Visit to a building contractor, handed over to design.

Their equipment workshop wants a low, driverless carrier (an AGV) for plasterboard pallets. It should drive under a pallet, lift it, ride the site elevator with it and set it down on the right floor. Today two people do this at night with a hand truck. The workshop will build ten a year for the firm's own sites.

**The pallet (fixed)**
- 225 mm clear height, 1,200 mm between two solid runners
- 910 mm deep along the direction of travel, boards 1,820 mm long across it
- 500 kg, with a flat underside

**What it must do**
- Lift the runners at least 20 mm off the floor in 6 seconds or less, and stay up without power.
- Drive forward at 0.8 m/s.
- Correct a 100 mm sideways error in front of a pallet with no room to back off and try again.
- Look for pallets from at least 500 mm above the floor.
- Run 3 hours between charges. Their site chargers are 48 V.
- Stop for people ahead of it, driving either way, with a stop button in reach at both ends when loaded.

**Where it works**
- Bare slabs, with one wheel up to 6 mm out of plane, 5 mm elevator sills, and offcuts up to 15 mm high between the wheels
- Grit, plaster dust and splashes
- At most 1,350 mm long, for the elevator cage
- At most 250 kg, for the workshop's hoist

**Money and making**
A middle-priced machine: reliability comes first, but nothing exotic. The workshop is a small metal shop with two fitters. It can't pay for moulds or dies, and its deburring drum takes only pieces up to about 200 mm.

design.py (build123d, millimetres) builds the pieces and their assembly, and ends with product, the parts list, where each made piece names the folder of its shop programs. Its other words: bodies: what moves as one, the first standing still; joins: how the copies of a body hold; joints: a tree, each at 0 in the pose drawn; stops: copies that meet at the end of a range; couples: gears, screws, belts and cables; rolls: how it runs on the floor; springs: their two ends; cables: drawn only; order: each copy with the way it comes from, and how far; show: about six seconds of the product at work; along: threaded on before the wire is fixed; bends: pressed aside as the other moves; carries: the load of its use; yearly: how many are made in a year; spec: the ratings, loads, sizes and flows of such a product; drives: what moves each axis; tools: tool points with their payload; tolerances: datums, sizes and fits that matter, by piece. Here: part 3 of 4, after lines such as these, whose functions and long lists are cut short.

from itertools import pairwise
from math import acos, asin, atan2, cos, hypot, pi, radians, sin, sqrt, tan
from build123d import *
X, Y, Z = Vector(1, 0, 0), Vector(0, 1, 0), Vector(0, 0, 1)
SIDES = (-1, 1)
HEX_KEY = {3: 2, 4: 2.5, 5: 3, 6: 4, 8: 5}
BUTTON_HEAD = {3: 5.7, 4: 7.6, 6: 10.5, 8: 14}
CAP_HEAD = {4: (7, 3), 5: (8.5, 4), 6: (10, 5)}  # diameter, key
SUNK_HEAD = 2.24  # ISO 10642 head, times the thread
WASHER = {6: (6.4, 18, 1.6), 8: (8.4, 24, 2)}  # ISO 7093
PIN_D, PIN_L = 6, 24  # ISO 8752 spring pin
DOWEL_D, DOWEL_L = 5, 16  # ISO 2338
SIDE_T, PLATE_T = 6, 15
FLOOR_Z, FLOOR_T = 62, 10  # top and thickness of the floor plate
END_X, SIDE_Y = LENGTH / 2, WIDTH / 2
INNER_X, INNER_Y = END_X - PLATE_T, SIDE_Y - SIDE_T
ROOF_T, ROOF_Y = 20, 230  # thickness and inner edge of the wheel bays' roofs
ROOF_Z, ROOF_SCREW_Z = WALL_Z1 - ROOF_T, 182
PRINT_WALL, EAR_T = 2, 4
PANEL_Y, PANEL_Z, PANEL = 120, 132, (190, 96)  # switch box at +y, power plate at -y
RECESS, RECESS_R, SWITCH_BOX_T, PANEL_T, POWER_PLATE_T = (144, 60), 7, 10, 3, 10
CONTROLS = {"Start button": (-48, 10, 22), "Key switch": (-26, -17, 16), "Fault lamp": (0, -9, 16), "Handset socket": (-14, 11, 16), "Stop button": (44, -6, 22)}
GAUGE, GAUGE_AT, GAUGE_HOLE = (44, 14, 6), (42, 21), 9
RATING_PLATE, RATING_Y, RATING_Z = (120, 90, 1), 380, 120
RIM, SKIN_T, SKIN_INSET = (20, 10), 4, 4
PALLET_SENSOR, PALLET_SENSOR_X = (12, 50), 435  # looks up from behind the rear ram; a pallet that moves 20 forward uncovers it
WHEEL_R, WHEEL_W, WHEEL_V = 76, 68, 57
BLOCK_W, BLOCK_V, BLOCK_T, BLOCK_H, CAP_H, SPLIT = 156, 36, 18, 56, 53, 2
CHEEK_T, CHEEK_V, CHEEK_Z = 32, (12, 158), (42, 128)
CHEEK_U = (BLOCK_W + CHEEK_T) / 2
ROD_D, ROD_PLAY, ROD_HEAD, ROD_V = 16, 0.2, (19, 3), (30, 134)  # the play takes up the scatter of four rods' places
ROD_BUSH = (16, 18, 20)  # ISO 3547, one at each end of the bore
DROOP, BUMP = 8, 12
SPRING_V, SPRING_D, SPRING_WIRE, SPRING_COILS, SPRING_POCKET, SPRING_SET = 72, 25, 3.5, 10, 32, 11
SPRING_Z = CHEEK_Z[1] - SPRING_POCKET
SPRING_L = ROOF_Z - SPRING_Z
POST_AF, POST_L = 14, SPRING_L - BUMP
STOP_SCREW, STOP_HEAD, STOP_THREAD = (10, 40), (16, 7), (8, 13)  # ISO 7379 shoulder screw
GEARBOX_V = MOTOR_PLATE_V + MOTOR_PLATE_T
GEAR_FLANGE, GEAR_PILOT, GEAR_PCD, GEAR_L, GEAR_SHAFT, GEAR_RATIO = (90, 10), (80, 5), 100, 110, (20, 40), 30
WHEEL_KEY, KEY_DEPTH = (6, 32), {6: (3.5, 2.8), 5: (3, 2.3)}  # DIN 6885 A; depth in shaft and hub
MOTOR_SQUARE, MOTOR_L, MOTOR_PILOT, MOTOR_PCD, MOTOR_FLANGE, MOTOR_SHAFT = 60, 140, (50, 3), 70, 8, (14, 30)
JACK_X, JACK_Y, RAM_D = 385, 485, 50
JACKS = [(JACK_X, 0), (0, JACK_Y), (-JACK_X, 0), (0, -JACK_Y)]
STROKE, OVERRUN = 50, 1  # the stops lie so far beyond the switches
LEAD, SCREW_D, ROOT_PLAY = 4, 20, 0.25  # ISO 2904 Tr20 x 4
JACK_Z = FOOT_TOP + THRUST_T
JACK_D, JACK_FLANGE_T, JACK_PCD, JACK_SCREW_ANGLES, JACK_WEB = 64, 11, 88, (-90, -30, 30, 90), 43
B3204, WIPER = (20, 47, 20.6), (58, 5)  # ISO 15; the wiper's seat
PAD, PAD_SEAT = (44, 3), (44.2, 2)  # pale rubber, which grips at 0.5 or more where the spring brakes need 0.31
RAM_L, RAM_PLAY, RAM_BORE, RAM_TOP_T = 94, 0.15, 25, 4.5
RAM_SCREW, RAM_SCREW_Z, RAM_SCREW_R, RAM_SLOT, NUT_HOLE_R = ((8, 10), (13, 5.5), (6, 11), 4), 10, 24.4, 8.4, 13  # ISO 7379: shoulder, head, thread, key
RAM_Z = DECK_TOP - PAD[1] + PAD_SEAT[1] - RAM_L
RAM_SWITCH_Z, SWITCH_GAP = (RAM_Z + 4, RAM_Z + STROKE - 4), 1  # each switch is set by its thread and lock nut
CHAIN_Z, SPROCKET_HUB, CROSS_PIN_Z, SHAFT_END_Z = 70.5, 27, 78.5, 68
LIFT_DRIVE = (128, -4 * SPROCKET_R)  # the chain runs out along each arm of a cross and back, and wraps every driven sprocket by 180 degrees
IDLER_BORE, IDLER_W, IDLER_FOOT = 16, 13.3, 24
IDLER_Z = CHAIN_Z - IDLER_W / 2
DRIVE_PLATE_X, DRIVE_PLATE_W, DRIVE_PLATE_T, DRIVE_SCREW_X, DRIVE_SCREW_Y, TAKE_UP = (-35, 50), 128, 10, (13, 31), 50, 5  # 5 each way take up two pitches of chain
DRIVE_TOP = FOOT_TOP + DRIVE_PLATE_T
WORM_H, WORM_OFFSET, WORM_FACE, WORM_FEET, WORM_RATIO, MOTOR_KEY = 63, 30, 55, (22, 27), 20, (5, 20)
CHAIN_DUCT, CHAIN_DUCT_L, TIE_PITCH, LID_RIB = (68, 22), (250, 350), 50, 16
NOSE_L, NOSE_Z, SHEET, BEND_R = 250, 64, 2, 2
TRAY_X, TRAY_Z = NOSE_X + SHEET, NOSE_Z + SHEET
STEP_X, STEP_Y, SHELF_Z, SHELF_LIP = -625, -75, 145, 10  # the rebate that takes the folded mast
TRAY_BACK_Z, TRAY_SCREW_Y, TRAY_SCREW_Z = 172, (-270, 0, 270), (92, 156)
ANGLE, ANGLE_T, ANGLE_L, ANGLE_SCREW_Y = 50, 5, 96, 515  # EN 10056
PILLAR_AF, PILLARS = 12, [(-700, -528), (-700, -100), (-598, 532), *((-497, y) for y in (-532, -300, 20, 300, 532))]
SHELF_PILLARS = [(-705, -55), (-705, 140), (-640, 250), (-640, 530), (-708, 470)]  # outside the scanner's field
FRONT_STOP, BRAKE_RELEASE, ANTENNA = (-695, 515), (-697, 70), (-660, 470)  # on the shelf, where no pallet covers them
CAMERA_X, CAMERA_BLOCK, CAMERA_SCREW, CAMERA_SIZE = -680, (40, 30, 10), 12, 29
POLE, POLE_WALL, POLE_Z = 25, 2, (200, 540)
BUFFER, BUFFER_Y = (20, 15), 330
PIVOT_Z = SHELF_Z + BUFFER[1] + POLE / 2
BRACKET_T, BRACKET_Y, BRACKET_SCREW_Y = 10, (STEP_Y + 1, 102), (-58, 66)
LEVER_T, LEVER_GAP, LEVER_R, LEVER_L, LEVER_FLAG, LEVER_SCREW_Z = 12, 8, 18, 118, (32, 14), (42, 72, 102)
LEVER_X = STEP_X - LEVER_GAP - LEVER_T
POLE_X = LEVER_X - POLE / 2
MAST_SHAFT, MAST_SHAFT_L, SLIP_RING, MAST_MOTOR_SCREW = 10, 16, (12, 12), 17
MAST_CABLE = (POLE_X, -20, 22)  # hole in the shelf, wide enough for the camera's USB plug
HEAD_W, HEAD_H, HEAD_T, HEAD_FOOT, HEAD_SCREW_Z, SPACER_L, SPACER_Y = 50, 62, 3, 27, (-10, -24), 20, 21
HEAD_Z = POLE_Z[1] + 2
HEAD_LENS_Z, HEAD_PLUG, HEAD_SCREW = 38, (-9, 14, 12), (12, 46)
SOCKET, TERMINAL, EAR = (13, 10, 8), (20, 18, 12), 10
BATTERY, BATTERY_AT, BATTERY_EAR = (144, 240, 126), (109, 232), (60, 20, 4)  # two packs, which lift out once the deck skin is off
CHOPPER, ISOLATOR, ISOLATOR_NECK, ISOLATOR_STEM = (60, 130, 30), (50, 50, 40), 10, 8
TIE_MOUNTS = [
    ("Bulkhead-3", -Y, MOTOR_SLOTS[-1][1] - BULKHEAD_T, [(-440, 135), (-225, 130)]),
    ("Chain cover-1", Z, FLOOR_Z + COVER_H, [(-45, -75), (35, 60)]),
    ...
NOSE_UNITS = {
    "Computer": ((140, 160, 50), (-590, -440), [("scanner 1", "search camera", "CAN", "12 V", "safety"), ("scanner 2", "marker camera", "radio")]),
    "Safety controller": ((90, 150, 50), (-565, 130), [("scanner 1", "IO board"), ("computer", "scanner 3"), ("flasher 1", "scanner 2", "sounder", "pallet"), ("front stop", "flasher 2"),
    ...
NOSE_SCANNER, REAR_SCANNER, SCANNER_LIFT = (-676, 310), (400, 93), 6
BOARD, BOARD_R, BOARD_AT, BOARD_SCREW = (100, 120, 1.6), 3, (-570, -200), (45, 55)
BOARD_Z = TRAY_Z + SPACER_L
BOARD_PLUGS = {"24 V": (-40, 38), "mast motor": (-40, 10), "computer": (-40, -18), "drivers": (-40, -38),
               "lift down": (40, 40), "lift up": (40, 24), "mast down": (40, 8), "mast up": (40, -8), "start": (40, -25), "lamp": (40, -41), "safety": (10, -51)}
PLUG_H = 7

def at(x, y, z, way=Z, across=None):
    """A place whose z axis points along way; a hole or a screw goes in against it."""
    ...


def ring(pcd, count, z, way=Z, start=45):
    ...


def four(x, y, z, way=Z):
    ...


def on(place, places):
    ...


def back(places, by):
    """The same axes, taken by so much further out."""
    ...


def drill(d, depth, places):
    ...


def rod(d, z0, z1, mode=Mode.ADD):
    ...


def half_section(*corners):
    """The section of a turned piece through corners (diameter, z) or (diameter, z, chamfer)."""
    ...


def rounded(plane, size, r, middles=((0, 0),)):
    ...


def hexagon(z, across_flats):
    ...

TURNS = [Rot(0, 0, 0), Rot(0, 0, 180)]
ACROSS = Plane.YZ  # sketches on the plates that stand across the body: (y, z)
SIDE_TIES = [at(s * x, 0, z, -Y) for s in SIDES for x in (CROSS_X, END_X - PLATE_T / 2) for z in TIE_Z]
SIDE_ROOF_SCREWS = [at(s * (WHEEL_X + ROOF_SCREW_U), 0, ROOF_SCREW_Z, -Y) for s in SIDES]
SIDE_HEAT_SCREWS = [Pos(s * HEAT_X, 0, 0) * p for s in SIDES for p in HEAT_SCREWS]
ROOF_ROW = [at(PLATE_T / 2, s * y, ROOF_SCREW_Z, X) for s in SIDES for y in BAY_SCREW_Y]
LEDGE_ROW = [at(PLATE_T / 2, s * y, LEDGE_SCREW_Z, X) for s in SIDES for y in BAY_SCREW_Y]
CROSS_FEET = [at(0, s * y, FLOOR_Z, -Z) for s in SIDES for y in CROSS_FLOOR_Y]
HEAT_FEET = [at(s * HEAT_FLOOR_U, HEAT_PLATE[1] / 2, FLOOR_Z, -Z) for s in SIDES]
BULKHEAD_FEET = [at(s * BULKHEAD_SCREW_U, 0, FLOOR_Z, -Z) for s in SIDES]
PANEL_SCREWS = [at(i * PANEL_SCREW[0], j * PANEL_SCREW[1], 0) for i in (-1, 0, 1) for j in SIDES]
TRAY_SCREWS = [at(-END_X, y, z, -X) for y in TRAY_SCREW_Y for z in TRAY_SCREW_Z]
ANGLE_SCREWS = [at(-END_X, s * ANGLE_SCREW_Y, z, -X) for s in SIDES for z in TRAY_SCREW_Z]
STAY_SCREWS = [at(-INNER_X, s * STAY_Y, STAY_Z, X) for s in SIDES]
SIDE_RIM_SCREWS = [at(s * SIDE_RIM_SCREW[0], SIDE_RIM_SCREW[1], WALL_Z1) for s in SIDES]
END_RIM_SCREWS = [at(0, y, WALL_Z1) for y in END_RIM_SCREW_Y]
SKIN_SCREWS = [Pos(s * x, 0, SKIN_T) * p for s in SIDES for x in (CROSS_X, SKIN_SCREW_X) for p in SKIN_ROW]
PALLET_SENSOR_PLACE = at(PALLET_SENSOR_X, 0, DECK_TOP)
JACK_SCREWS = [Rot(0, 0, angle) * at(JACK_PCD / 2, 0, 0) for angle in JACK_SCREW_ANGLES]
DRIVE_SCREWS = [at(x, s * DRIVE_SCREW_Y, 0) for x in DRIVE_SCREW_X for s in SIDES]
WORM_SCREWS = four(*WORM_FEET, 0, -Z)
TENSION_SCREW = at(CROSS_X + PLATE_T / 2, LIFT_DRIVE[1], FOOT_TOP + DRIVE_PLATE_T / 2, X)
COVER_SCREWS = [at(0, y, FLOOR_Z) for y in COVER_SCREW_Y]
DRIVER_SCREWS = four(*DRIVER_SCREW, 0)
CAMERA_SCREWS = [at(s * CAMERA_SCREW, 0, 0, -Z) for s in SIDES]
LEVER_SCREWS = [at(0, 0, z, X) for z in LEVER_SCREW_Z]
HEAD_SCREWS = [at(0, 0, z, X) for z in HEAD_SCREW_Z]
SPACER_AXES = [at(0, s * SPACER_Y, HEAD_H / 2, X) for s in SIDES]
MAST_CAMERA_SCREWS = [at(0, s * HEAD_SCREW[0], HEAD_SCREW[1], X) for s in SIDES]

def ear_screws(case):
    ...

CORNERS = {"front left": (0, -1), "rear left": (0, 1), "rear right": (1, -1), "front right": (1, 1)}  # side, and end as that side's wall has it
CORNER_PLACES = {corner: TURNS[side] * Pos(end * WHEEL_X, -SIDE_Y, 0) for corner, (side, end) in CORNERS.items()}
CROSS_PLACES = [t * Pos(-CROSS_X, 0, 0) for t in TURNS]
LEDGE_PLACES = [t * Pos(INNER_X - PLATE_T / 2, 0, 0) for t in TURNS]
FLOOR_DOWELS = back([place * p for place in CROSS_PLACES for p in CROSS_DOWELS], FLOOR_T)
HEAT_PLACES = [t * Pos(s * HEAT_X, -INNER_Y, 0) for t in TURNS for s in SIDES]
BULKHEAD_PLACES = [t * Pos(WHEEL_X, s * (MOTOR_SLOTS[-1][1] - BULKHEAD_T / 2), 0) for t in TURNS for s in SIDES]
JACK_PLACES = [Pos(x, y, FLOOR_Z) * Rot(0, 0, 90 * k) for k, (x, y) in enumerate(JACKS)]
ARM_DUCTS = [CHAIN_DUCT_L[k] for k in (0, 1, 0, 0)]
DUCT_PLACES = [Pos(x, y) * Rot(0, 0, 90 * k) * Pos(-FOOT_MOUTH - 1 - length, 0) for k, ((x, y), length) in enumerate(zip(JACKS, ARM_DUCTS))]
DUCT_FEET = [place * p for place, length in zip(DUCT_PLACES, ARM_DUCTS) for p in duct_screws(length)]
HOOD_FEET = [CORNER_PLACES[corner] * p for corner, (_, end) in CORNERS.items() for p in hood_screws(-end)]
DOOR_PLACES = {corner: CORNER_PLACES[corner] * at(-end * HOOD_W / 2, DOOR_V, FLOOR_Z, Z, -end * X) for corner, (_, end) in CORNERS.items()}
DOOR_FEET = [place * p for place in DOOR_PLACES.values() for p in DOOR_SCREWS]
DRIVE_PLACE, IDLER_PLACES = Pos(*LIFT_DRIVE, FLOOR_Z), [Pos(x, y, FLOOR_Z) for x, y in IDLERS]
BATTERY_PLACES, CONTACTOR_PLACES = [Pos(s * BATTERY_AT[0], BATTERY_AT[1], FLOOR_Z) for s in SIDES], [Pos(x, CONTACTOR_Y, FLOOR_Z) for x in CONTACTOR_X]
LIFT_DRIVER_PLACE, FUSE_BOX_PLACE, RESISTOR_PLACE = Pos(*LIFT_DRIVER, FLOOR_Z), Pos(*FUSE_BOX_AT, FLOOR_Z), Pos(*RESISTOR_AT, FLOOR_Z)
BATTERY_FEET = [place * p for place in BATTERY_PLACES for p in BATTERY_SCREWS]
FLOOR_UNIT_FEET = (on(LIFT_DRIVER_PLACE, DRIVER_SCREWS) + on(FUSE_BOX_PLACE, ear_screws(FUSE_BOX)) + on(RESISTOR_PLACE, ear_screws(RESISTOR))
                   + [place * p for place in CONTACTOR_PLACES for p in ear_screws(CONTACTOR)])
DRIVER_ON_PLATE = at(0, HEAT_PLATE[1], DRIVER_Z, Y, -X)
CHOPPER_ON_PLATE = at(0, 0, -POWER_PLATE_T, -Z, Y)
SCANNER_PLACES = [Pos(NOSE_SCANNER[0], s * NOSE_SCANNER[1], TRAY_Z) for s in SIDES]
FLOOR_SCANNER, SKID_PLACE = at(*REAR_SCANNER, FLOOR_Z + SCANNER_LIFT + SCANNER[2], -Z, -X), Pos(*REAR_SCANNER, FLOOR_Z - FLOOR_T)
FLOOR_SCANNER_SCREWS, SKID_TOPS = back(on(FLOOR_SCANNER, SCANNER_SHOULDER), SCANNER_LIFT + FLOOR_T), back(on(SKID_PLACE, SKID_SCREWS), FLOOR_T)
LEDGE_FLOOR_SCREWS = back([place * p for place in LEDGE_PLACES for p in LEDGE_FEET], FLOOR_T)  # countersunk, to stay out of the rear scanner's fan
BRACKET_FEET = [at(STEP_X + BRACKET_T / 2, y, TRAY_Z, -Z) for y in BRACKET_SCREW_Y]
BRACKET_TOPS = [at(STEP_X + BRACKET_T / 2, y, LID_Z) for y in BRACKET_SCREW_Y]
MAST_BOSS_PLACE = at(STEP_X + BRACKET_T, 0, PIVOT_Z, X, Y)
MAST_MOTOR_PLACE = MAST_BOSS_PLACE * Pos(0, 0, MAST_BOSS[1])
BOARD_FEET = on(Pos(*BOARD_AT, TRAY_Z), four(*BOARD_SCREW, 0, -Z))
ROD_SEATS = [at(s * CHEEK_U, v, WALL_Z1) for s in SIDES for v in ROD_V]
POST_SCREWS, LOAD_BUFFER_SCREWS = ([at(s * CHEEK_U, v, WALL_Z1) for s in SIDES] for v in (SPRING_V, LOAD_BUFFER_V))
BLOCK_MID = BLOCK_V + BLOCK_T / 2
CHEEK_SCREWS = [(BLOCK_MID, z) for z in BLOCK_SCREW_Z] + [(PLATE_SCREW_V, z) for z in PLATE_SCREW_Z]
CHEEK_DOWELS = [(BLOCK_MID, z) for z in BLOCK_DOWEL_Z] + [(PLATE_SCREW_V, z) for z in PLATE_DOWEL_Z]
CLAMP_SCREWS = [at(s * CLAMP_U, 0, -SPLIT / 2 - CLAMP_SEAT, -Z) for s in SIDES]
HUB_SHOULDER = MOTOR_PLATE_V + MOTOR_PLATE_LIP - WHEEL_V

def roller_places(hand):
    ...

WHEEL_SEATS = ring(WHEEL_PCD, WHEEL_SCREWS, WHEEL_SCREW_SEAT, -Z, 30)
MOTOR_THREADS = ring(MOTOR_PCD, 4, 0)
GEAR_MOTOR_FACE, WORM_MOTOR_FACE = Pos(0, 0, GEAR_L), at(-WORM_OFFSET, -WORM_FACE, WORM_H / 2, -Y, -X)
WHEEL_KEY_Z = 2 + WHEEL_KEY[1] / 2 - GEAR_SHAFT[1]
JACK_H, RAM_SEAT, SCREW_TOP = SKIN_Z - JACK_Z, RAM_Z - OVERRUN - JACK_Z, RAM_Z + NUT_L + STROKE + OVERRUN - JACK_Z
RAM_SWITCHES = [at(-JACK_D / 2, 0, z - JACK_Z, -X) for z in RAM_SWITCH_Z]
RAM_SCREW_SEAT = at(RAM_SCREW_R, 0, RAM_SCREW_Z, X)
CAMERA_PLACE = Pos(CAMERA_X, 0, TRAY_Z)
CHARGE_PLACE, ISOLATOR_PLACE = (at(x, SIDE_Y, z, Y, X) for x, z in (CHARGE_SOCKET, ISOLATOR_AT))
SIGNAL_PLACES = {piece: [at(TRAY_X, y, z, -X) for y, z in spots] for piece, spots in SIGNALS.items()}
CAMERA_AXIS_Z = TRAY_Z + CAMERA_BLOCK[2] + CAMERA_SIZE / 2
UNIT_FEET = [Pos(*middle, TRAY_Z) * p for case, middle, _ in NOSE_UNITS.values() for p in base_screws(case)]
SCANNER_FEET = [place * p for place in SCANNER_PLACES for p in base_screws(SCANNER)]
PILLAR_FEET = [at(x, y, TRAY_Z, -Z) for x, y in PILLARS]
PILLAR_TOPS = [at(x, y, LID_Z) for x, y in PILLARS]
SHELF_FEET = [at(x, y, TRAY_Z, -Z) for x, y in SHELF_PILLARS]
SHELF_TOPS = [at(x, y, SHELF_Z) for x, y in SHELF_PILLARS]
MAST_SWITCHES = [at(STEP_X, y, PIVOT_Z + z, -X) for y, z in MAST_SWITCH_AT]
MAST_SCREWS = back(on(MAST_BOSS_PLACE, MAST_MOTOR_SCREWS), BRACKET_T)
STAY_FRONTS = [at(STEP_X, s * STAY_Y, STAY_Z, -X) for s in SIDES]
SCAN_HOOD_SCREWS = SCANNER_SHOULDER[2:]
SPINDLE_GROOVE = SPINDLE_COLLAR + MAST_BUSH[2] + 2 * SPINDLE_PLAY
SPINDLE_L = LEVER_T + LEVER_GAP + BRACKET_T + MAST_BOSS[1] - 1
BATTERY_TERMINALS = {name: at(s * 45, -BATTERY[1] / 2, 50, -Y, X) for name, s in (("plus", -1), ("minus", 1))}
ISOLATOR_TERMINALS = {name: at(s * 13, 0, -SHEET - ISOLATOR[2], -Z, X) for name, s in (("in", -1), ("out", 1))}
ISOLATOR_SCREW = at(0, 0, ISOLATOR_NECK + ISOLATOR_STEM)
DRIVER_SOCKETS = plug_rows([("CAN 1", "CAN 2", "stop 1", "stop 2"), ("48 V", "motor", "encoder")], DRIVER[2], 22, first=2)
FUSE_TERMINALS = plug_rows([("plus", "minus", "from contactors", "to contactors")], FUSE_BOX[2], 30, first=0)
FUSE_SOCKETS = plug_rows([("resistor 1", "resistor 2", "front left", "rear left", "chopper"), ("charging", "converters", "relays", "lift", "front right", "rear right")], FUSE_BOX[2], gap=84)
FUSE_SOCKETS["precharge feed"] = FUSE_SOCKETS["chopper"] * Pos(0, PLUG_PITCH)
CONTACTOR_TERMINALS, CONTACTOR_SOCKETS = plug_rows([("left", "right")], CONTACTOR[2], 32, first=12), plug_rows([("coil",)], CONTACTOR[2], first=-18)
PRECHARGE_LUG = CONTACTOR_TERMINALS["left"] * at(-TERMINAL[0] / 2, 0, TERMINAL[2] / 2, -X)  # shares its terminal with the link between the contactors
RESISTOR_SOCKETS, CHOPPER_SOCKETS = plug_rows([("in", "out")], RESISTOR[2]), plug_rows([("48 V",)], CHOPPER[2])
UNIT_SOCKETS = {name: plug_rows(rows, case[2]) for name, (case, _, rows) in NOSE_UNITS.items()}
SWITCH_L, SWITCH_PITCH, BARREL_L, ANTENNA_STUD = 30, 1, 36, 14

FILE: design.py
def make_search_camera():
    with BuildPart() as camera:
        extrude(rounded(ACROSS, (34, HEAD_H - 8), 3, [(0, HEAD_H / 2 + 1)]), 1 - SPACER_L)
        with Locations(at(1 - SPACER_L, 0, HEAD_LENS_Z, -X)):
            Cylinder(8, 7, align=(Align.CENTER, Align.CENTER, Align.MIN))
        drill(12, 1, [at(-SPACER_L - 6, 0, HEAD_LENS_Z, -X)])
        with Locations(at(0, *HEAD_PLUG[:2], X)):  # cap of the service socket
            Cylinder(HEAD_PLUG[2] / 2, HEAD_T + 1, align=(Align.CENTER, Align.CENTER, Align.MIN))
        drill(3, 8, MAST_CAMERA_SCREWS)
    return camera.part


def make_proximity_switch():
    with BuildPart() as switch:
        revolve(half_section((0, 0), (8, 0, 0.5), (8, SWITCH_L - 6), (6, SWITCH_L - 6), (6, SWITCH_L), (0, SWITCH_L)), Axis.Z)
    return switch.part


def make_pallet_sensor():
    """Its face lies 0.5 under the deck's."""
    d, long = PALLET_SENSOR
    with BuildPart() as sensor:
        revolve(half_section((0, -long), (d - 3, -long), (d - 3, 10 - long), (d, 10 - long), (d, -0.5, 0.5), (0, -0.5)), Axis.Z)
    return sensor.part


def make_battery_gauge():
    with BuildPart() as gauge:
        extrude(rounded(Plane.XY, GAUGE[:2], 2), GAUGE[2])
        rod(GAUGE_HOLE - 0.5, -EAR, 0)
    return gauge.part


def make_panel_part(d, head, high, barrel=BARREL_L, mushroom=0):
    """A button, lamp, socket or aerial on a threaded barrel; the panel's face is z = 0."""
    top = [(head, 8), (16, 8), (16, high - 12), (mushroom, high - 12), (mushroom, high, 5)] if mushroom else [(head, high - 2, 1), (head - 6, high - 2), (head - 6, high, 0.5)]
    with BuildPart() as part:
        revolve(half_section((0, -barrel), (d - 4, -barrel), (d - 4, -12), (d, -12), (d, 0), (head, 0), *top, (0, high)), Axis.Z)
    return part.part


def make_panel_nut(d):
    with BuildPart() as nut:
        extrude(hexagon(0, max(d + 4, 13)), 4)
        rod(d, 0, 4, Mode.SUBTRACT)
    return nut.part


def make_spacer():
    with BuildPart() as spacer:
        extrude(hexagon(0, 5.5), SPACER_L)
        rod(3, 0, SPACER_L, Mode.SUBTRACT)
    return spacer.part


def make_io_board():
    with BuildPart() as board:
        extrude(rounded(Plane.XY, BOARD[:2], BOARD_R), BOARD[2])
        drill(3.2, BOARD[2], four(*BOARD_SCREW, BOARD[2]))
    return board.part


def make_screw(standard, m, length):
    shank = [(m, -length, 0.1 * m), (0, -length)]
    if standard == "ISO4762":
        top, key, head = m, CAP_HEAD[m][1], [(CAP_HEAD[m][0], m, 0.1 * m), (CAP_HEAD[m][0], 0), (m, 0)]
    elif standard == "ISO7380":
        top, key, d = 0.55 * m, HEX_KEY[m], BUTTON_HEAD[m]
        head = [(0.55 * d, top), (0.9 * d, 0.4 * top), (d, 0.15 * top), (d, 0), (m, 0)]
    else:
        top, key, head = 0, HEX_KEY[m], [(SUNK_HEAD * m, 0), (m, (1 - SUNK_HEAD) * m / 2)]
    with BuildPart() as screw:
        revolve(half_section((0, top), *head, *shank), Axis.Z)
        extrude(hexagon(top, key), -0.4 * m, mode=Mode.SUBTRACT)
    return screw.part


# ================================================================ Where every copy stands, and in which order it goes in
# Every screw goes in with medium thread lock, or has a nylon patch
SCREWS = {
    "Button screw M3x8": ("ISO7380", 3, 8), "Button screw M4x8 with nylon patch": ("ISO7380", 4, 8), "Button screw M4x12": ("ISO7380", 4, 12), "Button screw M4x16": ("ISO7380", 4, 16),
    "Button screw M4x20": ("ISO7380", 4, 20), "Button screw M4x25": ("ISO7380", 4, 25), "Cap screw M4x50": ("ISO4762", 4, 50),
    "Button screw M6x16 with thread lock": ("ISO7380", 6, 16), "Button screw M6x25": ("ISO7380", 6, 25), "Button screw M6x30": ("ISO7380", 6, 30), "Button screw M6x45": ("ISO7380", 6, 45),
    "Button screw M8x20 with thread lock": ("ISO7380", 8, 20), "Button screw M8x30 with thread lock": ("ISO7380", 8, 30),
    "Cap screw M5x16": ("ISO4762", 5, 16), "Cap screw M6x20": ("ISO4762", 6, 20), "Cap screw M6x40": ("ISO4762", 6, 40), "Cap screw M6x45": ("ISO4762", 6, 45), "Cap screw M6x70": ("ISO4762", 6, 70),
    "Countersunk screw M4x12": ("ISO10642", 4, 12), "Countersunk screw M4x20": ("ISO10642", 4, 20), "Countersunk screw M4x25": ("ISO10642", 4, 25),
    "Countersunk screw M6x20": ("ISO10642", 6, 20), "Countersunk screw M6x25": ("ISO10642", 6, 25),
}
PLACES, BODIES = {}, {"frame": []}
JOINS, JOINTS, STOPS, COUPLES, SPRINGS, BENDS, DRIVES, TYRES = [], [], [], [], [], [], [], []


def fit(piece, places, body="frame"):
    """Adds copies of a piece to a body, and gives their names."""
    known = PLACES.setdefault(piece, [])
    names = [f"{piece}-{len(known) + k + 1}" for k in range(len(places))]
    known += places
    BODIES.setdefault(body, []).extend(names)
    return names


def place_of(copy):
    piece, _, number = copy.rpartition("-")
    return PLACES[piece][int(number) - 1]


def way_of(place, way=Z):
    return (place * Pos(way)).position - place.position


def numbers(vector):
    return [round(v, 4) for v in vector]


def put(copies, way=None, travel=0):
    return {"put": copies, **({"from": numbers(way), "travel": travel} if way is not None else {})}


def put_along(copies, *moves):
    return {"put": copies, "path": [numbers(move) for move in moves]}


def screws(kind, places, body="frame"):
    return put(fit(kind, places, body), way_of(places[0]), SCREWS[kind][2] + 5)


def group(name, steps, way, travel):
    return [{"group": name, "steps": steps}, put(["@" + name], way, travel)]


def hinge(name, carrier, place, **more):
    JOINTS.append({"name": name, "type": "hinge", "on": carrier, "moves": name, "at": numbers(place.position), "axis": numbers(way_of(place)), **more})


def slide(name, place, ends, low, high, **more):
    """An upright slide on the frame; low and high are the two copies that meet at each of its ends."""
    JOINTS.append({"name": name, "type": "slide", "on": "frame", "moves": name, "at": numbers(place.position), "axis": [0, 0, 1], "range": ends, **more})
    STOPS.extend({"joint": name, "at": end, "between": pair} for end, pair in zip(ends, (low, high)))


def fit_bearing(kind, place, shaft, shaft_body, housing, housing_body):
    rings = fit(f"Bearing {kind} inner ring", [place], shaft_body) + fit(f"Bearing {kind} outer ring", [place], housing_body)
    JOINS.extend([[rings[0], shaft, "press"], [rings[1], housing, "press"]])
    return rings


def fit_servo_motor(face, rotor, carrier):
    """The motor on a gearbox's flange: its two parts, and the steps that fit it."""
    motor = fit("Servo motor", [face], carrier) + fit("Motor rotor", [face], rotor)
    hinge(rotor, carrier, face)
    return motor, [put(motor, way_of(face), 40), screws("Cap screw M5x16", on(face, back(MOTOR_THREADS, MOTOR_FLANGE)), carrier)]


def fit_panel_part(piece, d, place, panel):
    nut = fit(f"Panel nut M{d}", [place * at(0, 0, -panel, -Z)])
    return [put(fit(piece, [place]), way_of(place), BARREL_L + 35), put(nut, -way_of(place), BARREL_L)]


def fit_tie_mounts(*pieces):
    steps = []
    for holder, way, level, spots in (row for row in TIE_MOUNTS if row[0].startswith(pieces)):
        mounts = fit("Tie mount", [at(*((level, u, v) if way.X else (u, level, v) if way.Y else (u, v, level)), way) for u, v in spots])
        JOINS.extend([mount, holder, "glue"] for mount in mounts)
        steps.append(put(mounts, way, 10))
    return steps


def hand_of(corner):
    return "right hand" if CORNERS[corner][1] < 0 else "left hand"

def fit_frame():
    """Floor, ducts, hoods, rear scanner, cross members, roofs and end walls: the frame that takes the wheel units and the lift."""
    ducts = [name for place, length in zip(DUCT_PLACES, ARM_DUCTS) for name in fit(f"Chain duct {length}", [place])]
    hoods = [name for corner, place in CORNER_PLACES.items() for name in fit(f"Motor hood {hand_of(corner)}", [place])]
    steps = [put(fit("Floor plate", [Pos()])), put(ducts + hoods, Z, 100), put(fit("Duct spacer", back(DUCT_FEET, EAR_T)), Z, 40), screws("Button screw M4x12", back(HOOD_FEET, EAR_T)),
             put(fit("Scanner spacer", [Pos(*REAR_SCANNER, FLOOR_Z)]), Z, 80), put(fit("Safety scanner", [FLOOR_SCANNER]), Z, 110), screws("Countersunk screw M4x25", FLOOR_SCANNER_SCREWS),
             put(fit("Cross member", CROSS_PLACES), Z, 150), put(fit("Ledge", LEDGE_PLACES), Z, 50), put(fit("Bulkhead", BULKHEAD_PLACES), Z, 150)]
    feet = [c * p for places, pattern in ((CROSS_PLACES, CROSS_FEET), (BULKHEAD_PLACES, BULKHEAD_FEET)) for c in places for p in pattern]
    steps += [screws("Cap screw M6x20", back(feet, FLOOR_T)), screws("Countersunk screw M6x25", LEDGE_FLOOR_SCREWS),
              put(fit("Scanner skid", [SKID_PLACE]), -Z, 30), screws("Cap screw M6x20", SKID_TOPS)]
    dowels = fit("Spring pin", back(FLOOR_DOWELS, -PIN_L))  # floor and cross member are reamed together once the frame is square; each program lists its own holes
    steps += [put(dowels, -Z, 30), *fit_tie_mounts("Floor plate", "Motor hood", "Bulkhead", "Cross member")]
    JOINS.extend([pin, f"Cross member-{1 + k // 2}", "press"] for k, pin in enumerate(dowels))
    for corner, place in CORNER_PLACES.items():
        roof, rods = fit("Roof plate", [place]), fit("Guide rod", on(place, ROD_SEATS))
        posts, buffers = fit("Spring post", on(place, back(POST_SCREWS, -ROOF_T))), fit("Load buffer", [place * p * at(0, 0, -ROOF_T, -Z) for p in LOAD_BUFFER_SCREWS])
        JOINS.extend([guide, roof[0], "press"] for guide in rods)
        steps += group(f"{corner} roof", [put(roof), put(rods, Z, 160), put(posts + buffers, -Z, 20), screws("Button screw M6x30", on(place, POST_SCREWS + LOAD_BUFFER_SCREWS))], Z, 170)
    steps += [screws("Button screw M6x25", on(c, ROOF_ROW)) for c in CROSS_PLACES]

    rear, front = (t * Pos(END_X - PLATE_T / 2, 0, 0) for t in TURNS)
    box, power = (at(INNER_X, s * PANEL_Y, PANEL_Z, X, Y) for s in (1, -1))
    controls = [step for piece, (u, v, d) in CONTROLS.items() for step in fit_panel_part(piece, d, box * Pos(u, v, PANEL_T - SWITCH_BOX_T), PANEL_T)]
    chopper = power * CHOPPER_ON_PLATE
    steps += group("rear wall", [
        put(fit("Switch box", [box])), put(fit("Battery gauge", [box * Pos(*GAUGE_AT, PANEL_T - SWITCH_BOX_T)]), X, 30), *controls, put(fit("Rear wall", [rear]), X, 40), put(fit("Power plate", [power]), -X, 30),
        screws("Button screw M6x25", back(on(box, PANEL_SCREWS) + on(power, PANEL_SCREWS), PLATE_T)),
        put(fit("Brake chopper", [chopper]), -X, 30), screws("Button screw M4x12", back(on(chopper, ear_screws(CHOPPER)), EAR_T)),
        put(fit("Rating plate", [at(END_X, RATING_Y, RATING_Z, X, Y)]), X, 20)], X, 100)
    JOINS.extend([["Rating plate-1", "Rear wall-1", "glue"], ["Battery gauge-1", "Switch box-1", "glue"]])
    steps += [screws("Button screw M6x25", on(rear, ROOF_ROW + LEDGE_ROW)), put(fit("Front wall", [front]), -X, 50), screws("Countersunk screw M6x25", on(front, ROOF_ROW + LEDGE_ROW))]
    return steps


def fit_wheel_unit(corner):
    """Carrier, wheel and gearmotor are built on the bench and go up onto the four rods; two shoulder screws keep them there."""
    place, end = CORNER_PLACES[corner], CORNERS[corner][1]
    carrier, wheel, rotor = (f"{corner} {word}" for word in ("suspension", "wheel", "motor"))
    inward, hand = way_of(place, Y), -end

    def axle(v):
        return place * at(0, v, WHEEL_R, Y, X)

    hub_place, gear_place, block_place = axle(WHEEL_V), axle(GEARBOX_V), place * Pos(0, BLOCK_MID, WHEEL_R)
    plate, hub, stub = fit("Motor plate", [gear_place], carrier), fit("Wheel hub", [hub_place], wheel), fit("Stub axle", [axle(BLOCK_V)], carrier)
    inner = fit_bearing(6007, axle(WHEEL_V + HUB_SHOULDER), hub[0], wheel, plate[0], carrier)
    outer = fit_bearing(6004, hub_place, stub[0], carrier, hub[0], wheel)
    rim, rollers = fit(f"Mecanum wheel {hand_of(corner)}", [hub_place], wheel), []
    for k, roller in enumerate(on(hub_place, roller_places(hand)), 1):
        rollers += fit(f"Wheel roller {hand_of(corner)}", [roller], f"{corner} roller {k}")
        hinge(f"{corner} roller {k}", wheel, roller)
    motor_face = gear_place * GEAR_MOTOR_FACE * Rot(0, 0, 90 + 90 * end)  # sockets toward the cross member
    gearbox = fit("Planetary gearbox", [gear_place], carrier) + fit("Planetary output", [gear_place], wheel) + fit("Planetary input", [motor_face], rotor)
    key = fit("Wheel key", [gear_place * Pos(GEAR_SHAFT[0] / 2 - KEY_DEPTH[WHEEL_KEY[0]][0], 0, WHEEL_KEY_Z)], wheel)
    motor, motor_steps = fit_servo_motor(motor_face, rotor, carrier)
    upper, lower = fit("Axle block", [block_place], carrier), fit("Axle cap", [block_place], carrier)
    steps = [put(plate), put(inner, inward, 30)]
    stub_steps = group(f"{corner} stub", [put(stub), put(outer, inward, 20)], -inward, 20)  # a sleeve over the stub presses the bearing into the hub by its outer ring
    steps += group(wheel, [put(hub), put(rim + rollers, -inward, 80), screws("Cap screw M6x70", on(hub_place, WHEEL_SEATS), wheel), *stub_steps], -inward, 30)
    steps += group(f"{corner} gearmotor", [put(gearbox), put(key, way_of(gear_place, X), 15), *motor_steps], inward, 50)
    steps += [screws("Cap screw M6x20", on(gear_place, ring(GEAR_PCD, 4, GEAR_FLANGE[1])), carrier), put(upper, Z, 30), put(lower, -Z, 30), screws("Cap screw M6x40", on(block_place, CLAMP_SCREWS), carrier)]
    JOINS.extend([[stub[0], upper[0], "clamp"], [stub[0], lower[0], "clamp"]])
    keepers = []
    for k, s in enumerate(SIDES, 1 + 2 * list(CORNERS).index(corner)):
        side, outward = place * Pos(s * CHEEK_U, 0, 0), way_of(place, s * X)
        cheek, bushes = fit("Carrier cheek", [side], carrier), fit("Carrier bush", [side * Pos(0, v, z) for z in (CHEEK_Z[0], CHEEK_Z[1] - ROD_BUSH[2]) for v in ROD_V], carrier)
        holes = [place * at(s * (BLOCK_W / 2 - DOWEL_L / 2), v, z, s * X, Z) for v, z in CHEEK_DOWELS]
        dowels = fit("Carrier dowel", holes[::2], carrier) + fit("Diamond pin", holes[1::2], carrier)
        seat = side * Pos(0, SPRING_V, SPRING_Z)
        spring = fit("Wheel spring", [seat])
        JOINS.extend([bush, cheek[0], "press"] for bush in bushes)
        JOINS.extend([dowel, holder, "press"] for dowel, holder in zip(dowels, 2 * (upper + plate)))
        SPRINGS.append({"copy": spring[0], "from": [carrier, numbers(seat.position)], "to": ["frame", numbers(seat.position + Z * SPRING_L)]})
        BENDS.append([f"Load buffer-{k}", cheek[0]])
        steps += [put(dowels, outward, 20), *group(f"{corner} cheek {s}", [put(cheek), put(bushes[:2], -Z, 30), put(bushes[2:], Z, 30)], outward, 30)]
        steps += [screws("Button screw M6x45", [side * at(s * CHEEK_T / 2, v, z, s * X) for v, z in CHEEK_SCREWS], carrier), put(spring, Z, 40)]
        keepers += fit("Shoulder screw", [side * at(0, SPRING_V, ROOF_Z - POST_L - STOP_SCREW[1], -Z)])
    slide(carrier, side * Pos(0, ROD_V[0], CHEEK_Z[1]), [-DROOP, BUMP], cheek + keepers[-1:], cheek + [f"Spring post-{k}"])
    hinge(wheel, carrier, axle(WHEEL_V + WHEEL_W / 2))
    COUPLES.append({"follows": rotor, "drive": wheel, "ratio": GEAR_RATIO, "between": [gearbox[2], gearbox[1]], "unit": True})
    DRIVES.append({"joint": wheel, "by": motor, "rated": 34, "peak": 100, "speed": 600, "brake": True})  # 1.27 N m x 30 x 0.9; 0.8 m/s
    TYRES.append([wheel, *rollers])
    return [*group(f"{corner} unit", steps, -Z, 150), put(keepers, -Z, 70)]


def fit_hood_doors():
    """Each motor's two leads are plugged in through its hood's port, beside the roof; then the door goes on."""
    steps = []
    for corner, place in DOOR_PLACES.items():
        door, flap, out = fit("Hood door", [place]), fit("Door flap", [place]), way_of(place, X)
        JOINS.append([flap[0], door[0], "glue"])
        steps += [{"group": f"{corner} door", "steps": [put(door), put(flap, -out, 10)]}, put_along([f"@{corner} door"], out * 5, way_of(CORNER_PLACES[corner], Y) * 5, Z * 160)]
    return steps + [screws("Button screw M4x12", back(DOOR_FEET, EAR_T))]


def fit_sprocket(place, body):
    """On a shaft's lower end, with its cross pin."""
    wheel, pin = fit("Sprocket", [place], body), fit("Spring pin", [place * at(-PIN_L / 2, 0, CROSS_PIN_Z - JACK_Z, X, Z)], body)
    JOINS.append([pin[0], wheel[0], "press"])
    return wheel[0], [put(wheel, -Z, 30), put(pin, way_of(place, X), 45)]


def fit_jack(k):
    """Built on the bench, wound down onto its stop, and set into its foot and the slack chain from above."""
    jack, rises = f"jack {k + 1}", f"ram {k + 1}" if k else "lift"
    place = JACK_PLACES[k] * Pos(0, 0, JACK_Z - FLOOR_Z)
    low, top = place * Pos(0, 0, RAM_Z - JACK_Z), place * Pos(0, 0, SCREW_TOP)
    housing, wiper, screw, washer = fit("Jack housing", [place]), fit("Ram wiper", [place * Pos(0, 0, JACK_H - WIPER[1])]), fit("Lift screw", [place], jack), fit("Wide washer M8", [top], jack)
    ram, nut, pad = fit("Lift ram", [low], rises), fit("Lift nut", [low], rises), fit("Ram pad", [low * Pos(0, 0, RAM_L - PAD_SEAT[1])], rises)
    guide = fit("Ram guide screw with thread lock", back([low * RAM_SCREW_SEAT], RAM_SCREW[0][1]), rises)
    bearing = fit_bearing(3204, place, screw[0], jack, housing[0], "frame")
    sprocket, sprocket_steps = fit_sprocket(place, jack)
    JOINS.extend([[nut[0], ram[0], "press"], [pad[0], ram[0], "glue"], [wiper[0], housing[0], "press"]])
    spindle = [put(screw), put(nut, Z, 100), put(washer, Z, 10), screws("Button screw M8x20 with thread lock", back([top], WASHER[8][2]), jack), put(ram, Z, 100)]
    steps = [put(housing), put(bearing, -Z, 30), *group(f"{jack} ram", spindle, Z, 140), put(guide, way_of(place, X), 40), put(wiper, Z, 20), put(pad, Z, 10)]
    steps += [put(fit("Thrust plate", [place]), -Z, 30), *sprocket_steps]
    if JACKS[k][0] < 0:  # the lift's two switches look at this ram's lower end
        steps += [put(fit("Proximity switch", on(place, back(RAM_SWITCHES, (RAM_D - JACK_D) / 2 + SWITCH_GAP))), way_of(place, -X), 20), put(fit("Lock nut M8", on(place, RAM_SWITCHES)), way_of(place, -X), 30)]
    hinge(jack, "frame", place)
    slide(rises, low, [-OVERRUN, STROKE + OVERRUN], ram + housing, nut + washer)
    COUPLES.append({"follows": rises, "drive": jack, "ratio": -LEAD / 360, "between": nut + screw} if k else {"follows": jack, "drive": rises, "ratio": -360 / LEAD, "between": screw + nut})
    return sprocket, [*group(jack, steps, Z, 160), screws("Cap screw M6x45", on(place, back(JACK_SCREWS, JACK_FLANGE_T)))]


def fit_lift():
    """The open chain is laid into the open ducts and along the walls of the empty feet. The jacks go in with their rams on the stops; the chain is drawn onto each
    sprocket in turn, which turns none by more than a tooth and sets the rams level within 0.24. Then it is closed, clip upward, tensioned and covered."""
    wheels, jacks = zip(*map(fit_jack, range(len(JACKS))))
    steps, top = [put(fit("Jack foot", JACK_PLACES) + fit("Drive foot", [DRIVE_PLACE]), Z, 160)], Pos(*LIFT_DRIVE, DRIVE_TOP)
    face, clamps = top * WORM_MOTOR_FACE, on(top, DRIVE_SCREWS)
    gearbox = fit("Worm gearbox", [top]) + fit("Worm output", [top], "lift drive") + fit("Worm input", [face], "lift motor")
    motor, motor_steps = fit_servo_motor(face, "lift motor", "frame")
    sprocket, sprocket_steps = fit_sprocket(Pos(*LIFT_DRIVE, JACK_Z), "lift drive")
    drive = [put(gearbox), *motor_steps, put(fit("Drive plate", [top]), -Z, 30), screws("Countersunk screw M6x20", on(top, back(WORM_SCREWS, DRIVE_PLATE_T))), *sprocket_steps]
    hinge("lift drive", "frame", top)
    seats, ends = back(IDLER_PLACES, IDLER_Z - FLOOR_Z), back(IDLER_PLACES, IDLER_Z + IDLER_W - FLOOR_Z)
    steps.append(put(fit("Idler post", IDLER_PLACES), Z, 160))
    for k, seat in enumerate(seats, 1):
        idler = fit("Idler ring", [seat]) + fit("Idler sprocket", [seat], f"idler {k}")
        steps.append(put(idler, Z, 160))
        hinge(f"idler {k}", "frame", seat)
        COUPLES.append({"follows": f"idler {k}", "drive": "jack 1", "between": [idler[1], wheels[0]], "belt": "Lift chain-1", "crossed": True})
    steps += [put(fit("Wide washer M8", ends), Z, 160), screws("Button screw M8x30 with thread lock", back(ends, WASHER[8][2])),
              {"put": fit("Lift chain", [Pos(0, 0, CHAIN_Z)]), "in_place": "threaded"}, *(step for jack in jacks for step in jack), *group("lift gearmotor", drive, Z, 160),
              screws("Cap screw M6x40", [TENSION_SCREW]), put(fit("Washer M6", clamps), Z, 160), screws("Cap screw M6x40", back(clamps, WASHER[6][2]))]
    # The motor turns the chain, the chain all four screws; the controller's axis "lift" is the rear ram
    COUPLES.extend({"follows": body, "drive": "jack 1", "between": [wheel, wheels[0]], "belt": "Lift chain-1"} for body, wheel in zip(("jack 2", "jack 3", "jack 4", "lift drive"), (*wheels[1:], sprocket)))
    COUPLES.append({"follows": "lift motor", "drive": "lift drive", "ratio": WORM_RATIO, "between": [gearbox[2], gearbox[1]], "unit": True})
    DRIVES.append({"joint": "lift", "by": motor, "rated": 8000, "peak": 16000, "speed": 10, "brake": True})  # for all four rams: 1.27 N m x 20 x 0.7, chain at 0.9, screws at 0.33
    steps += [put_along(fit(f"Duct lid {length}", [place]), way_of(place, -X) * 160, Z * 160) for place, length in zip(DUCT_PLACES, ARM_DUCTS)]
    steps.append(screws("Button screw M4x8 with nylon patch", back(DUCT_FEET, CHAIN_DUCT[1] + PRINT_WALL)))
    return steps + [put(fit("Chain cover", [Pos()]), Z, 160), screws("Button screw M4x12", back(COVER_SCREWS, EAR_T))]


def fit_power():
    """The wheels' drivers; the side walls close the frame."""
    steps = []
    for k, place in enumerate(HEAT_PLACES):
        driver = place * DRIVER_ON_PLATE
        steps += group(f"driver {k + 1}", [put(fit("Heat plate", [place])), put(fit("Servo driver", [driver]), way_of(driver), 30), screws("Button screw M4x12", back(on(driver, DRIVER_SCREWS), EAR_T))], -way_of(driver), 80)
    steps.append(screws("Cap screw M6x20", back([place * p for place in HEAT_PLACES for p in HEAT_FEET], FLOOR_T)))
    for turn in TURNS:
        wall = turn * Pos(0, -SIDE_Y, 0)
        steps += [put(fit("Side wall", [wall]), way_of(wall, -Y), 40), screws("Button screw M8x20 with thread lock", on(wall, SIDE_TIES)),
                  screws("Button screw M6x16 with thread lock", on(wall, SIDE_HEAT_SCREWS)), screws("Countersunk screw M6x20", on(wall, SIDE_ROOF_SCREWS))]
    return steps


def fit_floor_units():
    units = fit("Servo driver", [LIFT_DRIVER_PLACE]) + fit("Fuse box", [FUSE_BOX_PLACE]) + fit("Precharge resistor", [RESISTOR_PLACE]) + fit("Contactor", CONTACTOR_PLACES)
    return [put(units, Z, 160), screws("Button screw M4x12", back(FLOOR_UNIT_FEET, EAR_T))]


def fit_batteries():
    """Last before the deck, as they come out first."""
    ears = back(BATTERY_FEET, BATTERY_EAR[2])
    return [put(fit("Battery", BATTERY_PLACES), Z, 160), put(fit("Wide washer M6", ears), Z, 160), screws("Button screw M6x16 with thread lock", back(ears, WASHER[6][2]))]


def fit_mast():
    """Bracket, gearmotor, pole and head are built on the bench."""
    pivot, head = Pos(LEVER_X, 0, PIVOT_Z), Pos(LEVER_X, 0, HEAD_Z)
    bracket, motor = fit("Mast bracket", [Pos()]), fit("Mast gearmotor", [MAST_MOTOR_PLACE]) + fit("Mast shaft", [MAST_MOTOR_PLACE], "mast")
    axis = at(LEVER_X, 0, PIVOT_Z, X, Y)
    boss, bush, lever, spindle = fit("Mast boss", [MAST_BOSS_PLACE]), fit("Mast bush", [MAST_BOSS_PLACE]), fit("Mast lever", [pivot], "mast"), fit("Mast spindle", [axis], "mast")
    clip, slip = fit("Mast circlip", [axis * at(0, 0, SPINDLE_GROOVE, -Z)], "mast"), fit("Tolerance ring", [axis * Pos(0, 0, SPINDLE_L - SLIP_RING[1] - 1)], "mast")
    JOINS.extend([[bush[0], boss[0], "press"], [spindle[0], lever[0], "weld"], [clip[0], spindle[0], "snap"], [slip[0], spindle[0], "press"], [slip[0], motor[1], "press"]])
    switches = fit("Proximity switch", [p * at(0, 0, LEVER_GAP - SWITCH_GAP, -Z) for p in MAST_SWITCHES])
    hinge("mast", "frame", at(LEVER_X, 0, PIVOT_Z, -X), range=[0, 90])
    STOPS.append({"joint": "mast", "at": 90, "between": ["Mast pole-1", "Mast buffer-1"]})
    DRIVES.append({"joint": "mast", "by": motor, "rated": 6, "peak": 7, "speed": 45, "brake": True})  # no brake, but a worm that locks itself; the peak is what the ring passes
    camera = [put(fit("Head back", [head], "mast")), put(fit("Search camera", [head], "mast"), -X, 20), put(fit("Spacer", on(head, back(SPACER_AXES, -SPACER_L)), "mast"), -X, 20),
              screws("Button screw M3x8", on(head, back(SPACER_AXES + MAST_CAMERA_SCREWS, HEAD_T)), "mast"), put(fit("Head front", [head * Pos(-SPACER_L, 0, 0)], "mast"), -X, 20),
              screws("Button screw M3x8", [head * p * at(0, 0, -SPACER_L - SHEET, -Z) for p in SPACER_AXES], "mast")]
    pole = [put(fit("Mast pole", [Pos(POLE_X, 0, PIVOT_Z)], "mast")), put(fit("Lever nut bar", [pivot * Pos(-POLE_WALL, 0, 0)], "mast"), -Z, 100),
            *group("lever", [put(lever), put(spindle, X, 20)], X, 20), screws("Button screw M4x20", on(pivot, back(LEVER_SCREWS, LEVER_T)), "mast"),
            put(fit("Head nut bar", [head * Pos(-POLE_WALL, 0, 0)], "mast"), Z, 50), *group("camera head", camera, Z, 50), screws("Button screw M4x12", on(head, back(HEAD_SCREWS, HEAD_T)), "mast")]
    return [put(bracket), put(switches, X, 30), put(fit("Lock nut M8", MAST_SWITCHES), -X, 10), *group("boss", [put(boss), put(bush, -X, 40)], X, 20),
            put(fit("Mast stay", [p * at(0, 0, -BRACKET_T, -Z) for p in STAY_FRONTS]), X, 20), screws("Button screw M4x16", STAY_FRONTS),
            *group("pole", pole, -X, 70), put(clip, X, 15), put(slip, X, 20), put(motor, X, 30), screws("Cap screw M4x50", MAST_SCREWS)]


def fit_nose():
    tray, angles = fit("Nose tray", [Pos()]), fit("Corner angle", [at(-END_X - SHEET, s * (SIDE_Y - SHEET), sum(TRAY_SCREW_Z) / 2, s * Z, -X) for s in SIDES])
    JOINS.extend([angle, tray[0], "weld"] for angle in angles)  # TIG fillets on both legs, before the powder coat
    steps = group("tray", [put(tray), put(angles, Z, 120)], -X, 50)
    steps += [screws("Button screw M6x16 with thread lock", back(TRAY_SCREWS, SHEET)), screws("Cap screw M6x20", back(ANGLE_SCREWS, SHEET + ANGLE_T))]
    steps += fit_tie_mounts("Nose tray", "Front wall", "Chain cover")
    switch, handle = fit("Battery isolator", [ISOLATOR_PLACE]), fit("Isolator handle", back([ISOLATOR_PLACE], ISOLATOR_NECK))
    steps += [put(switch, -Y, 30), put(fit("Panel nut M22", [ISOLATOR_PLACE]), Y, 30), put(handle, Y, 20), screws("Button screw M4x12", back([ISOLATOR_PLACE * ISOLATOR_SCREW], EAR_T)),
              *fit_panel_part("Charging socket", 22, CHARGE_PLACE, SHEET)]
    steps += [step for piece, places in SIGNAL_PLACES.items() for place in places for step in fit_panel_part(piece, 22, place, SHEET)]
    for k, place in enumerate(SCANNER_PLACES, 1):
        hood, gasket = fit("Scanner hood", [place]), fit("Hood gasket", [place])
        JOINS.append([gasket[0], hood[0], "glue"])
        unit = [put(fit("Safety scanner", [place])), put(hood, Z, 50), screws("Button screw M4x12", on(place, back(SCAN_HOOD_SCREWS, EAR_T))), put(gasket, -X, 10)]
        steps += [{"group": f"nose scanner {k}", "steps": unit}, put_along([f"@nose scanner {k}"], X * 5, Z * 160)]
    lens, seal = fit("Lens gasket", [at(TRAY_X + SHEET, 0, CAMERA_AXIS_Z, X)]), fit("Lid seal", [Pos()])
    JOINS.extend([[lens[0], tray[0], "glue"], [seal[0], tray[0], "glue"]])
    steps.append(put_along(lens, X * 5, Z * 160))
    units = [name for piece, (_, middle, _) in NOSE_UNITS.items() for name in fit(piece, [Pos(*middle, TRAY_Z)])]
    steps += [put(units + fit("Camera block", [CAMERA_PLACE]), Z, 160),
              put_along(fit("Marker camera", [CAMERA_PLACE * Pos(0, 0, CAMERA_BLOCK[2])]), X * 5, Z * 160), put(fit("Lid pillar", [Pos(x, y, TRAY_Z) for x, y in PILLARS]), Z, 160),
              put(fit("Shelf pillar", [Pos(x, y, TRAY_Z) for x, y in SHELF_PILLARS]), Z, 160),
              screws("Button screw M4x8 with nylon patch", back(UNIT_FEET + SCANNER_FEET + PILLAR_FEET + SHELF_FEET, SHEET)), screws("Button screw M4x16", back(on(CAMERA_PLACE, CAMERA_SCREWS), SHEET)),
              put(fit("Spacer", [Pos(p.position) for p in BOARD_FEET]), Z, 160), screws("Button screw M3x8", back(BOARD_FEET, SHEET)),
              put(fit("IO board", [Pos(*BOARD_AT, BOARD_Z)]), Z, 160), screws("Button screw M3x8", on(Pos(*BOARD_AT, BOARD_Z), four(*BOARD_SCREW, BOARD[2])))]
    steps += group("trough", [put(fit("Mast trough", [Pos()])), put(fit("Mast buffer", [Pos(POLE_X, BUFFER_Y, SHELF_Z)]), Z, 20), screws("Button screw M4x8 with nylon patch", [at(POLE_X, BUFFER_Y, SHELF_Z - SHEET, -Z)]),
                              put(fit("Grommet", [Pos(*MAST_CABLE[:2], SHELF_Z)]), Z, 10), *fit_panel_part("Aerial", 16, Pos(*ANTENNA, SHELF_Z), SHEET),
                              *fit_panel_part("Stop button", 22, Pos(*FRONT_STOP, SHELF_Z), SHEET), *fit_panel_part("Brake release", 16, Pos(*BRAKE_RELEASE, SHELF_Z), SHEET)], Z, 100)
    steps += [screws("Button screw M4x8 with nylon patch", SHELF_TOPS), *group("mast", fit_mast(), Z, 160), screws("Button screw M4x8 with nylon patch", back(BRACKET_FEET, SHEET)), screws("Button screw M4x25", STAY_SCREWS)]
    return steps + [put(seal, Z, 40), put(fit("Nose lid", [Pos()]), Z, 40), screws("Button screw M4x8 with nylon patch", back(PILLAR_TOPS + BRACKET_TOPS, SHEET))]


def fit_deck():
    rims = [c * p for c in CORNER_PLACES.values() for p in SIDE_RIM_SCREWS] + [t * Pos(END_X - PLATE_T / 2, 0, 0) * p for t in TURNS for p in END_RIM_SCREWS]
    skin = [put(fit("Deck skin", [Pos()])), put(fit("Pallet sensor", [PALLET_SENSOR_PLACE]), -Z, 20), put(fit("Lock nut M12", [PALLET_SENSOR_PLACE * at(0, 0, -SKIN_T, -Z)]), -Z, 60)]
    return [put(fit("Side rim", [t * Pos(0, -SIDE_Y, 0) for t in TURNS]) + fit("End rim", TURNS), Z, 30), screws("Countersunk screw M4x20", back(rims, RIM[1])),
            *group("skin", skin, Z, 70), screws("Countersunk screw M4x12", SKIN_SCREWS)]


ORDER = [*fit_frame(), *(step for corner in CORNERS for step in fit_wheel_unit(corner)), *fit_hood_doors(),
         *fit_lift(), *fit_floor_units(), *fit_power(), *fit_nose(), *fit_batteries(), *fit_deck()]


# ================================================================ Cables
def plug(copy, socket=Pos(), out=SOCKET[2]):
    """Where a cable leaves a part: the body, and the place with z along the cable."""
    return next(body for body, members in BODIES.items() if copy in members), place_of(copy) * socket * Pos(0, 0, out)


def terminal(copy, place):
    return plug(copy, place, TERMINAL[2])


def driver_plug(axis, name):
    return plug(f"Servo driver-{1 + ['lift', 'front left', 'rear left', 'rear right', 'front right'].index(axis)}", DRIVER_SOCKETS[name])


def fuse_plug(name):
    return plug("Fuse box-1", FUSE_SOCKETS[name]) if name in FUSE_SOCKETS else terminal("Fuse box-1", FUSE_TERMINALS[name])


def unit_plug(piece, name):
    return plug(f"{piece}-1", UNIT_SOCKETS[piece][name])


def panel_plug(copy, barrel=BARREL_L):
    return plug(copy, at(0, 0, 0, -Z), barrel)


def board_plug(name):
    return plug("IO board-1", Pos(*BOARD_PLUGS[name], BOARD[2]), PLUG_H)

def cable(d, colour, start, end, *corners, lead=()):
    """From plug to plug over corners that are tied to the frame, each bent at 3.5 diameters; lead is what comes before the first of them."""
    (first, a), (last, b) = start, end
    points = [Vector(lead[-1][1]) if lead else a.position, *map(Vector, corners), b.position]
    through = [[first, numbers(a.position), numbers(way_of(a))], *lead]
    for p, q, r in zip(points, points[1:], points[2:]):
        before, after = (q - p).normalized(), (r - q).normalized()
        leg = 3.5 * d * tan(before.get_angle(after) * pi / 360)
        through += [["frame", numbers(q - before * leg), numbers(before)], ["frame", numbers(q + after * leg), numbers(after)]]
    return {"d": d, "finish": colour + " rubber", "through": through + [[last, numbers(b.position), numbers(-way_of(b))]]}


DOWN_THE_MAST = [["mast", [POLE_X, 0, POLE_Z[0]], [0, 0, -1]], ["frame", [*MAST_CABLE[:2], SHELF_Z], [0, 0, -1]]]

# Supply rails
#   48 V, 125 A fuse, 25 mm2: two packs in series > isolator > fuse box > contactor 1 > contactor 2 > fuse box. The four wheels take 128 A at their peak, for under 2 s; the lift runs only at rest.
#     From there each driver has a branch of its own (30 A slow fuse, 2 x 6 mm2), and so has the brake chopper (20 A).
#     Contactor 1 closes first; a relay then puts the resistor (2 A fuse) across contactor 2 until the drivers' capacitors are charged, for 2 s at most.
#     The resistor is fed from the link between the contactors, so contactor 1 cuts it off too.
#   48 V, 10 A fuse, ahead of the contactors: both converters, which the key switch starts by their remote inputs, and the battery gauge.
#   Charging, 15 A fuse, ahead of the contactors: the socket is dead until the charger's pilot contact closes its relay, which also bars driving.
#   24 V, 8 A, converter: safety controller (three scanners, pallet sensor, stop buttons, sounder, two flashers, coils, and over the stop line the drivers' logic and the five brakes) and IO board (mast motor, four switches, start button, lamp).
#   12 V, 5 A, converter: computer, whose USB ports feed both cameras and the radio.
# Motors: each servo motor has a driver of its own (15 A, 40 A peak; the motor takes 10.5 A, 32 A peak), one cable for phases and brake, one for the encoder.
#   The mast motor and its encoder hang on the IO board's bridge, which limits it to 2.1 A and which the safety controller enables.
# Stop: the stop line takes 24 V and two channels of safe torque off from the safety controller to every driver, and brings back safe speed and direction.
#   On a scanner's field or either button the motors brake, into packs or chopper; after 0.4 s torque is off and the brakes' 24 V is cut, whatever the 48 V rail does.
#   A button also drops both contactors, and needs the start button. So does a pallet that leaves its sensor while the rams are up.
#   Sounder and flashers hang on the safety controller. They run for 2 s before every start, also when a field is clear again and the cart goes on by itself, and while the lift moves.
#   The flashers run all the way, and show the side of a turn; the sounder runs whenever the cart backs, moves sideways, turns on the spot or has its fields narrowed.
#   Speed and direction choose the fields: 0.8 m/s nose first, 0.3 backward. To dock, the computer asks for narrow ones that leave out the pallet's feet; they are granted only under 0.3 m/s.
#   A pallet's solid runners hide both flanks from any sensor on the cart, so it travels only along its length. The safety controller holds sideways moves and turns on the spot
#   to 0.1 m/s at the load's corners (40 mm to stop), and it goes sideways in steps of 150 mm, each after a pause and a warning.
#   It allows both, loaded or empty, only while an attendant who sees both flanks holds the handset's three-position switch (two channels, 3 m cable, in the box).
#   Letting go, squeezing hard or unplugging stops the cart; a link in the handset's plug bars all other moves.
# Recovery: while the brake-release key is held, torque stays off and the wheels' brakes have 24 V, so the cart can be pushed. With flat packs the charger feeds them.
# Data: computer > IO board > the five drivers on CAN; the front scanners' points go to the computer by Ethernet.
# The chain is shut under its lids and cover, and no cable passes beneath them. Cables are tied to the mounts, to the lids' ribs and to each other,
# with slack at the sprung motors, the trough, the mast's foot and the deck skin, whose sensor is plugged in before it is lowered; ties and slack are not drawn
CABLES = [
    cable(10, "red", terminal("Battery-1", BATTERY_TERMINALS["minus"]), terminal("Battery-2", BATTERY_TERMINALS["plus"]), (-64, 64, 112), (64, 64, 112)),  # between the packs
    cable(10, "red", terminal("Contactor-1", CONTACTOR_TERMINALS["left"]), terminal("Contactor-2", CONTACTOR_TERMINALS["right"]), (56, -333, 179), (160, -333, 179)),  # between the contactors
    cable(10, "red", fuse_plug("to contactors"), terminal("Contactor-1", CONTACTOR_TERMINALS["right"]),  # to contactor 1
          (-65, -275, 163), (-16, -275, 163), (8, -260, 163), (88, -260, 163), (88, -333, 163)),
    cable(10, "red", terminal("Contactor-2", CONTACTOR_TERMINALS["left"]), fuse_plug("from contactors"),  # back from contactor 2
          (128, -333, 175), (128, -260, 175), (12, -260, 175), (-12, -275, 175), (-95, -275, 175)),
    cable(10, "black", terminal("Battery-2", BATTERY_TERMINALS["minus"]), fuse_plug("minus"),  # battery minus
          (154, 80, 112), (176, 56, 112), (176, -60, 112), (176, -60, 195), (176, -260, 195), (12, -260, 195), (-12, -275, 195), (-125, -275, 195)),
    cable(10, "red", terminal("Battery-1", BATTERY_TERMINALS["plus"]), terminal("Battery isolator-1", ISOLATOR_TERMINALS["in"]),  # battery plus, to the isolator
          (-154, 64, 112), (-484, 64, 112), (-484, 116, 112), (-484, 156, 75), (-484, 396, 75), (-573, 396, 75), (-573, 448, 75), (-573, 480, 105)),
    cable(10, "red", terminal("Battery isolator-1", ISOLATOR_TERMINALS["out"]), fuse_plug("plus"),  # back from the isolator
          (-547, 476, 105), (-496, 424, 105), (-496, 396, 105), (-484, 376, 105), (-484, 152, 105), (-472, 132, 105), (-472, 76, 105), (-176, 76, 105), (-176, 76, 179), (-176, -196, 179), (-155, -220, 179), (-155, -272, 179), (-155, -272, 135), (-155, -275, 123)),
    cable(8, "orange", fuse_plug("front left"), driver_plug("front left", "48 V"), (-110, -317, 146), (-110, -364, 146), (-72, -404, 146), (-72, -476, 146), (-72, -488, 142)),  # 48 V, front left
    cable(8, "orange", fuse_plug("rear left"), driver_plug("rear left", "48 V"), (-90, -317, 146), (-90, -388, 146), (116, -388, 146), (116, -476, 146), (116, -488, 142)),  # 48 V, rear left
    cable(8, "orange", fuse_plug("rear right"), driver_plug("rear right", "48 V"),  # 48 V, rear right
          (-60, -233, 146), (-60, -192, 146), (-60, -140, 94), (-60, 16, 94), (20, 16, 94), (20, 340, 94), (20, 392, 142), (20, 428, 142), (72, 480, 142)),
    cable(8, "orange", fuse_plug("front right"), driver_plug("front right", "48 V"),  # 48 V, front right
          (-80, -233, 146), (-80, -192, 146), (-80, -140, 94), (-80, -4, 94), (-28, 72, 94), (-28, 92, 110), (-28, 404, 110), (-116, 404, 110), (-116, 448, 110), (-116, 480, 142)),
    cable(8, "orange", fuse_plug("lift"), driver_plug("lift", "48 V"), (-100, -233, 146), (-100, -196, 146), (-96, -184, 146), (-96, -88, 146), (-158, -88, 146)),  # 48 V, lift
    cable(7, "orange", fuse_plug("chopper"), plug("Brake chopper-1", CHOPPER_SOCKETS["48 V"]),  # brake chopper
          (-70, -317, 141.5), (344, -317, 141.5), (344, -120, 141.5), (384, -120, 141.5), (400, -120, 132)),
    cable(3, "red", plug("Contactor-1", PRECHARGE_LUG, 0), fuse_plug("precharge feed"), (20, -333, 118), (-20, -297, 131.5), (-70, -297, 131.5)),  # precharge feed, from between the contactors
    cable(3, "red", fuse_plug("resistor 1"), plug("Precharge resistor-1", RESISTOR_SOCKETS["in"]), (-150, -317, 131.5), (-150, -340, 131.5), (-160, -390, 95.5)),  # precharge
    cable(3, "red", fuse_plug("resistor 2"), plug("Precharge resistor-1", RESISTOR_SOCKETS["out"]), (-130, -317, 131.5), (-130, -340, 131.5), (-140, -390, 95.5)),  # precharge
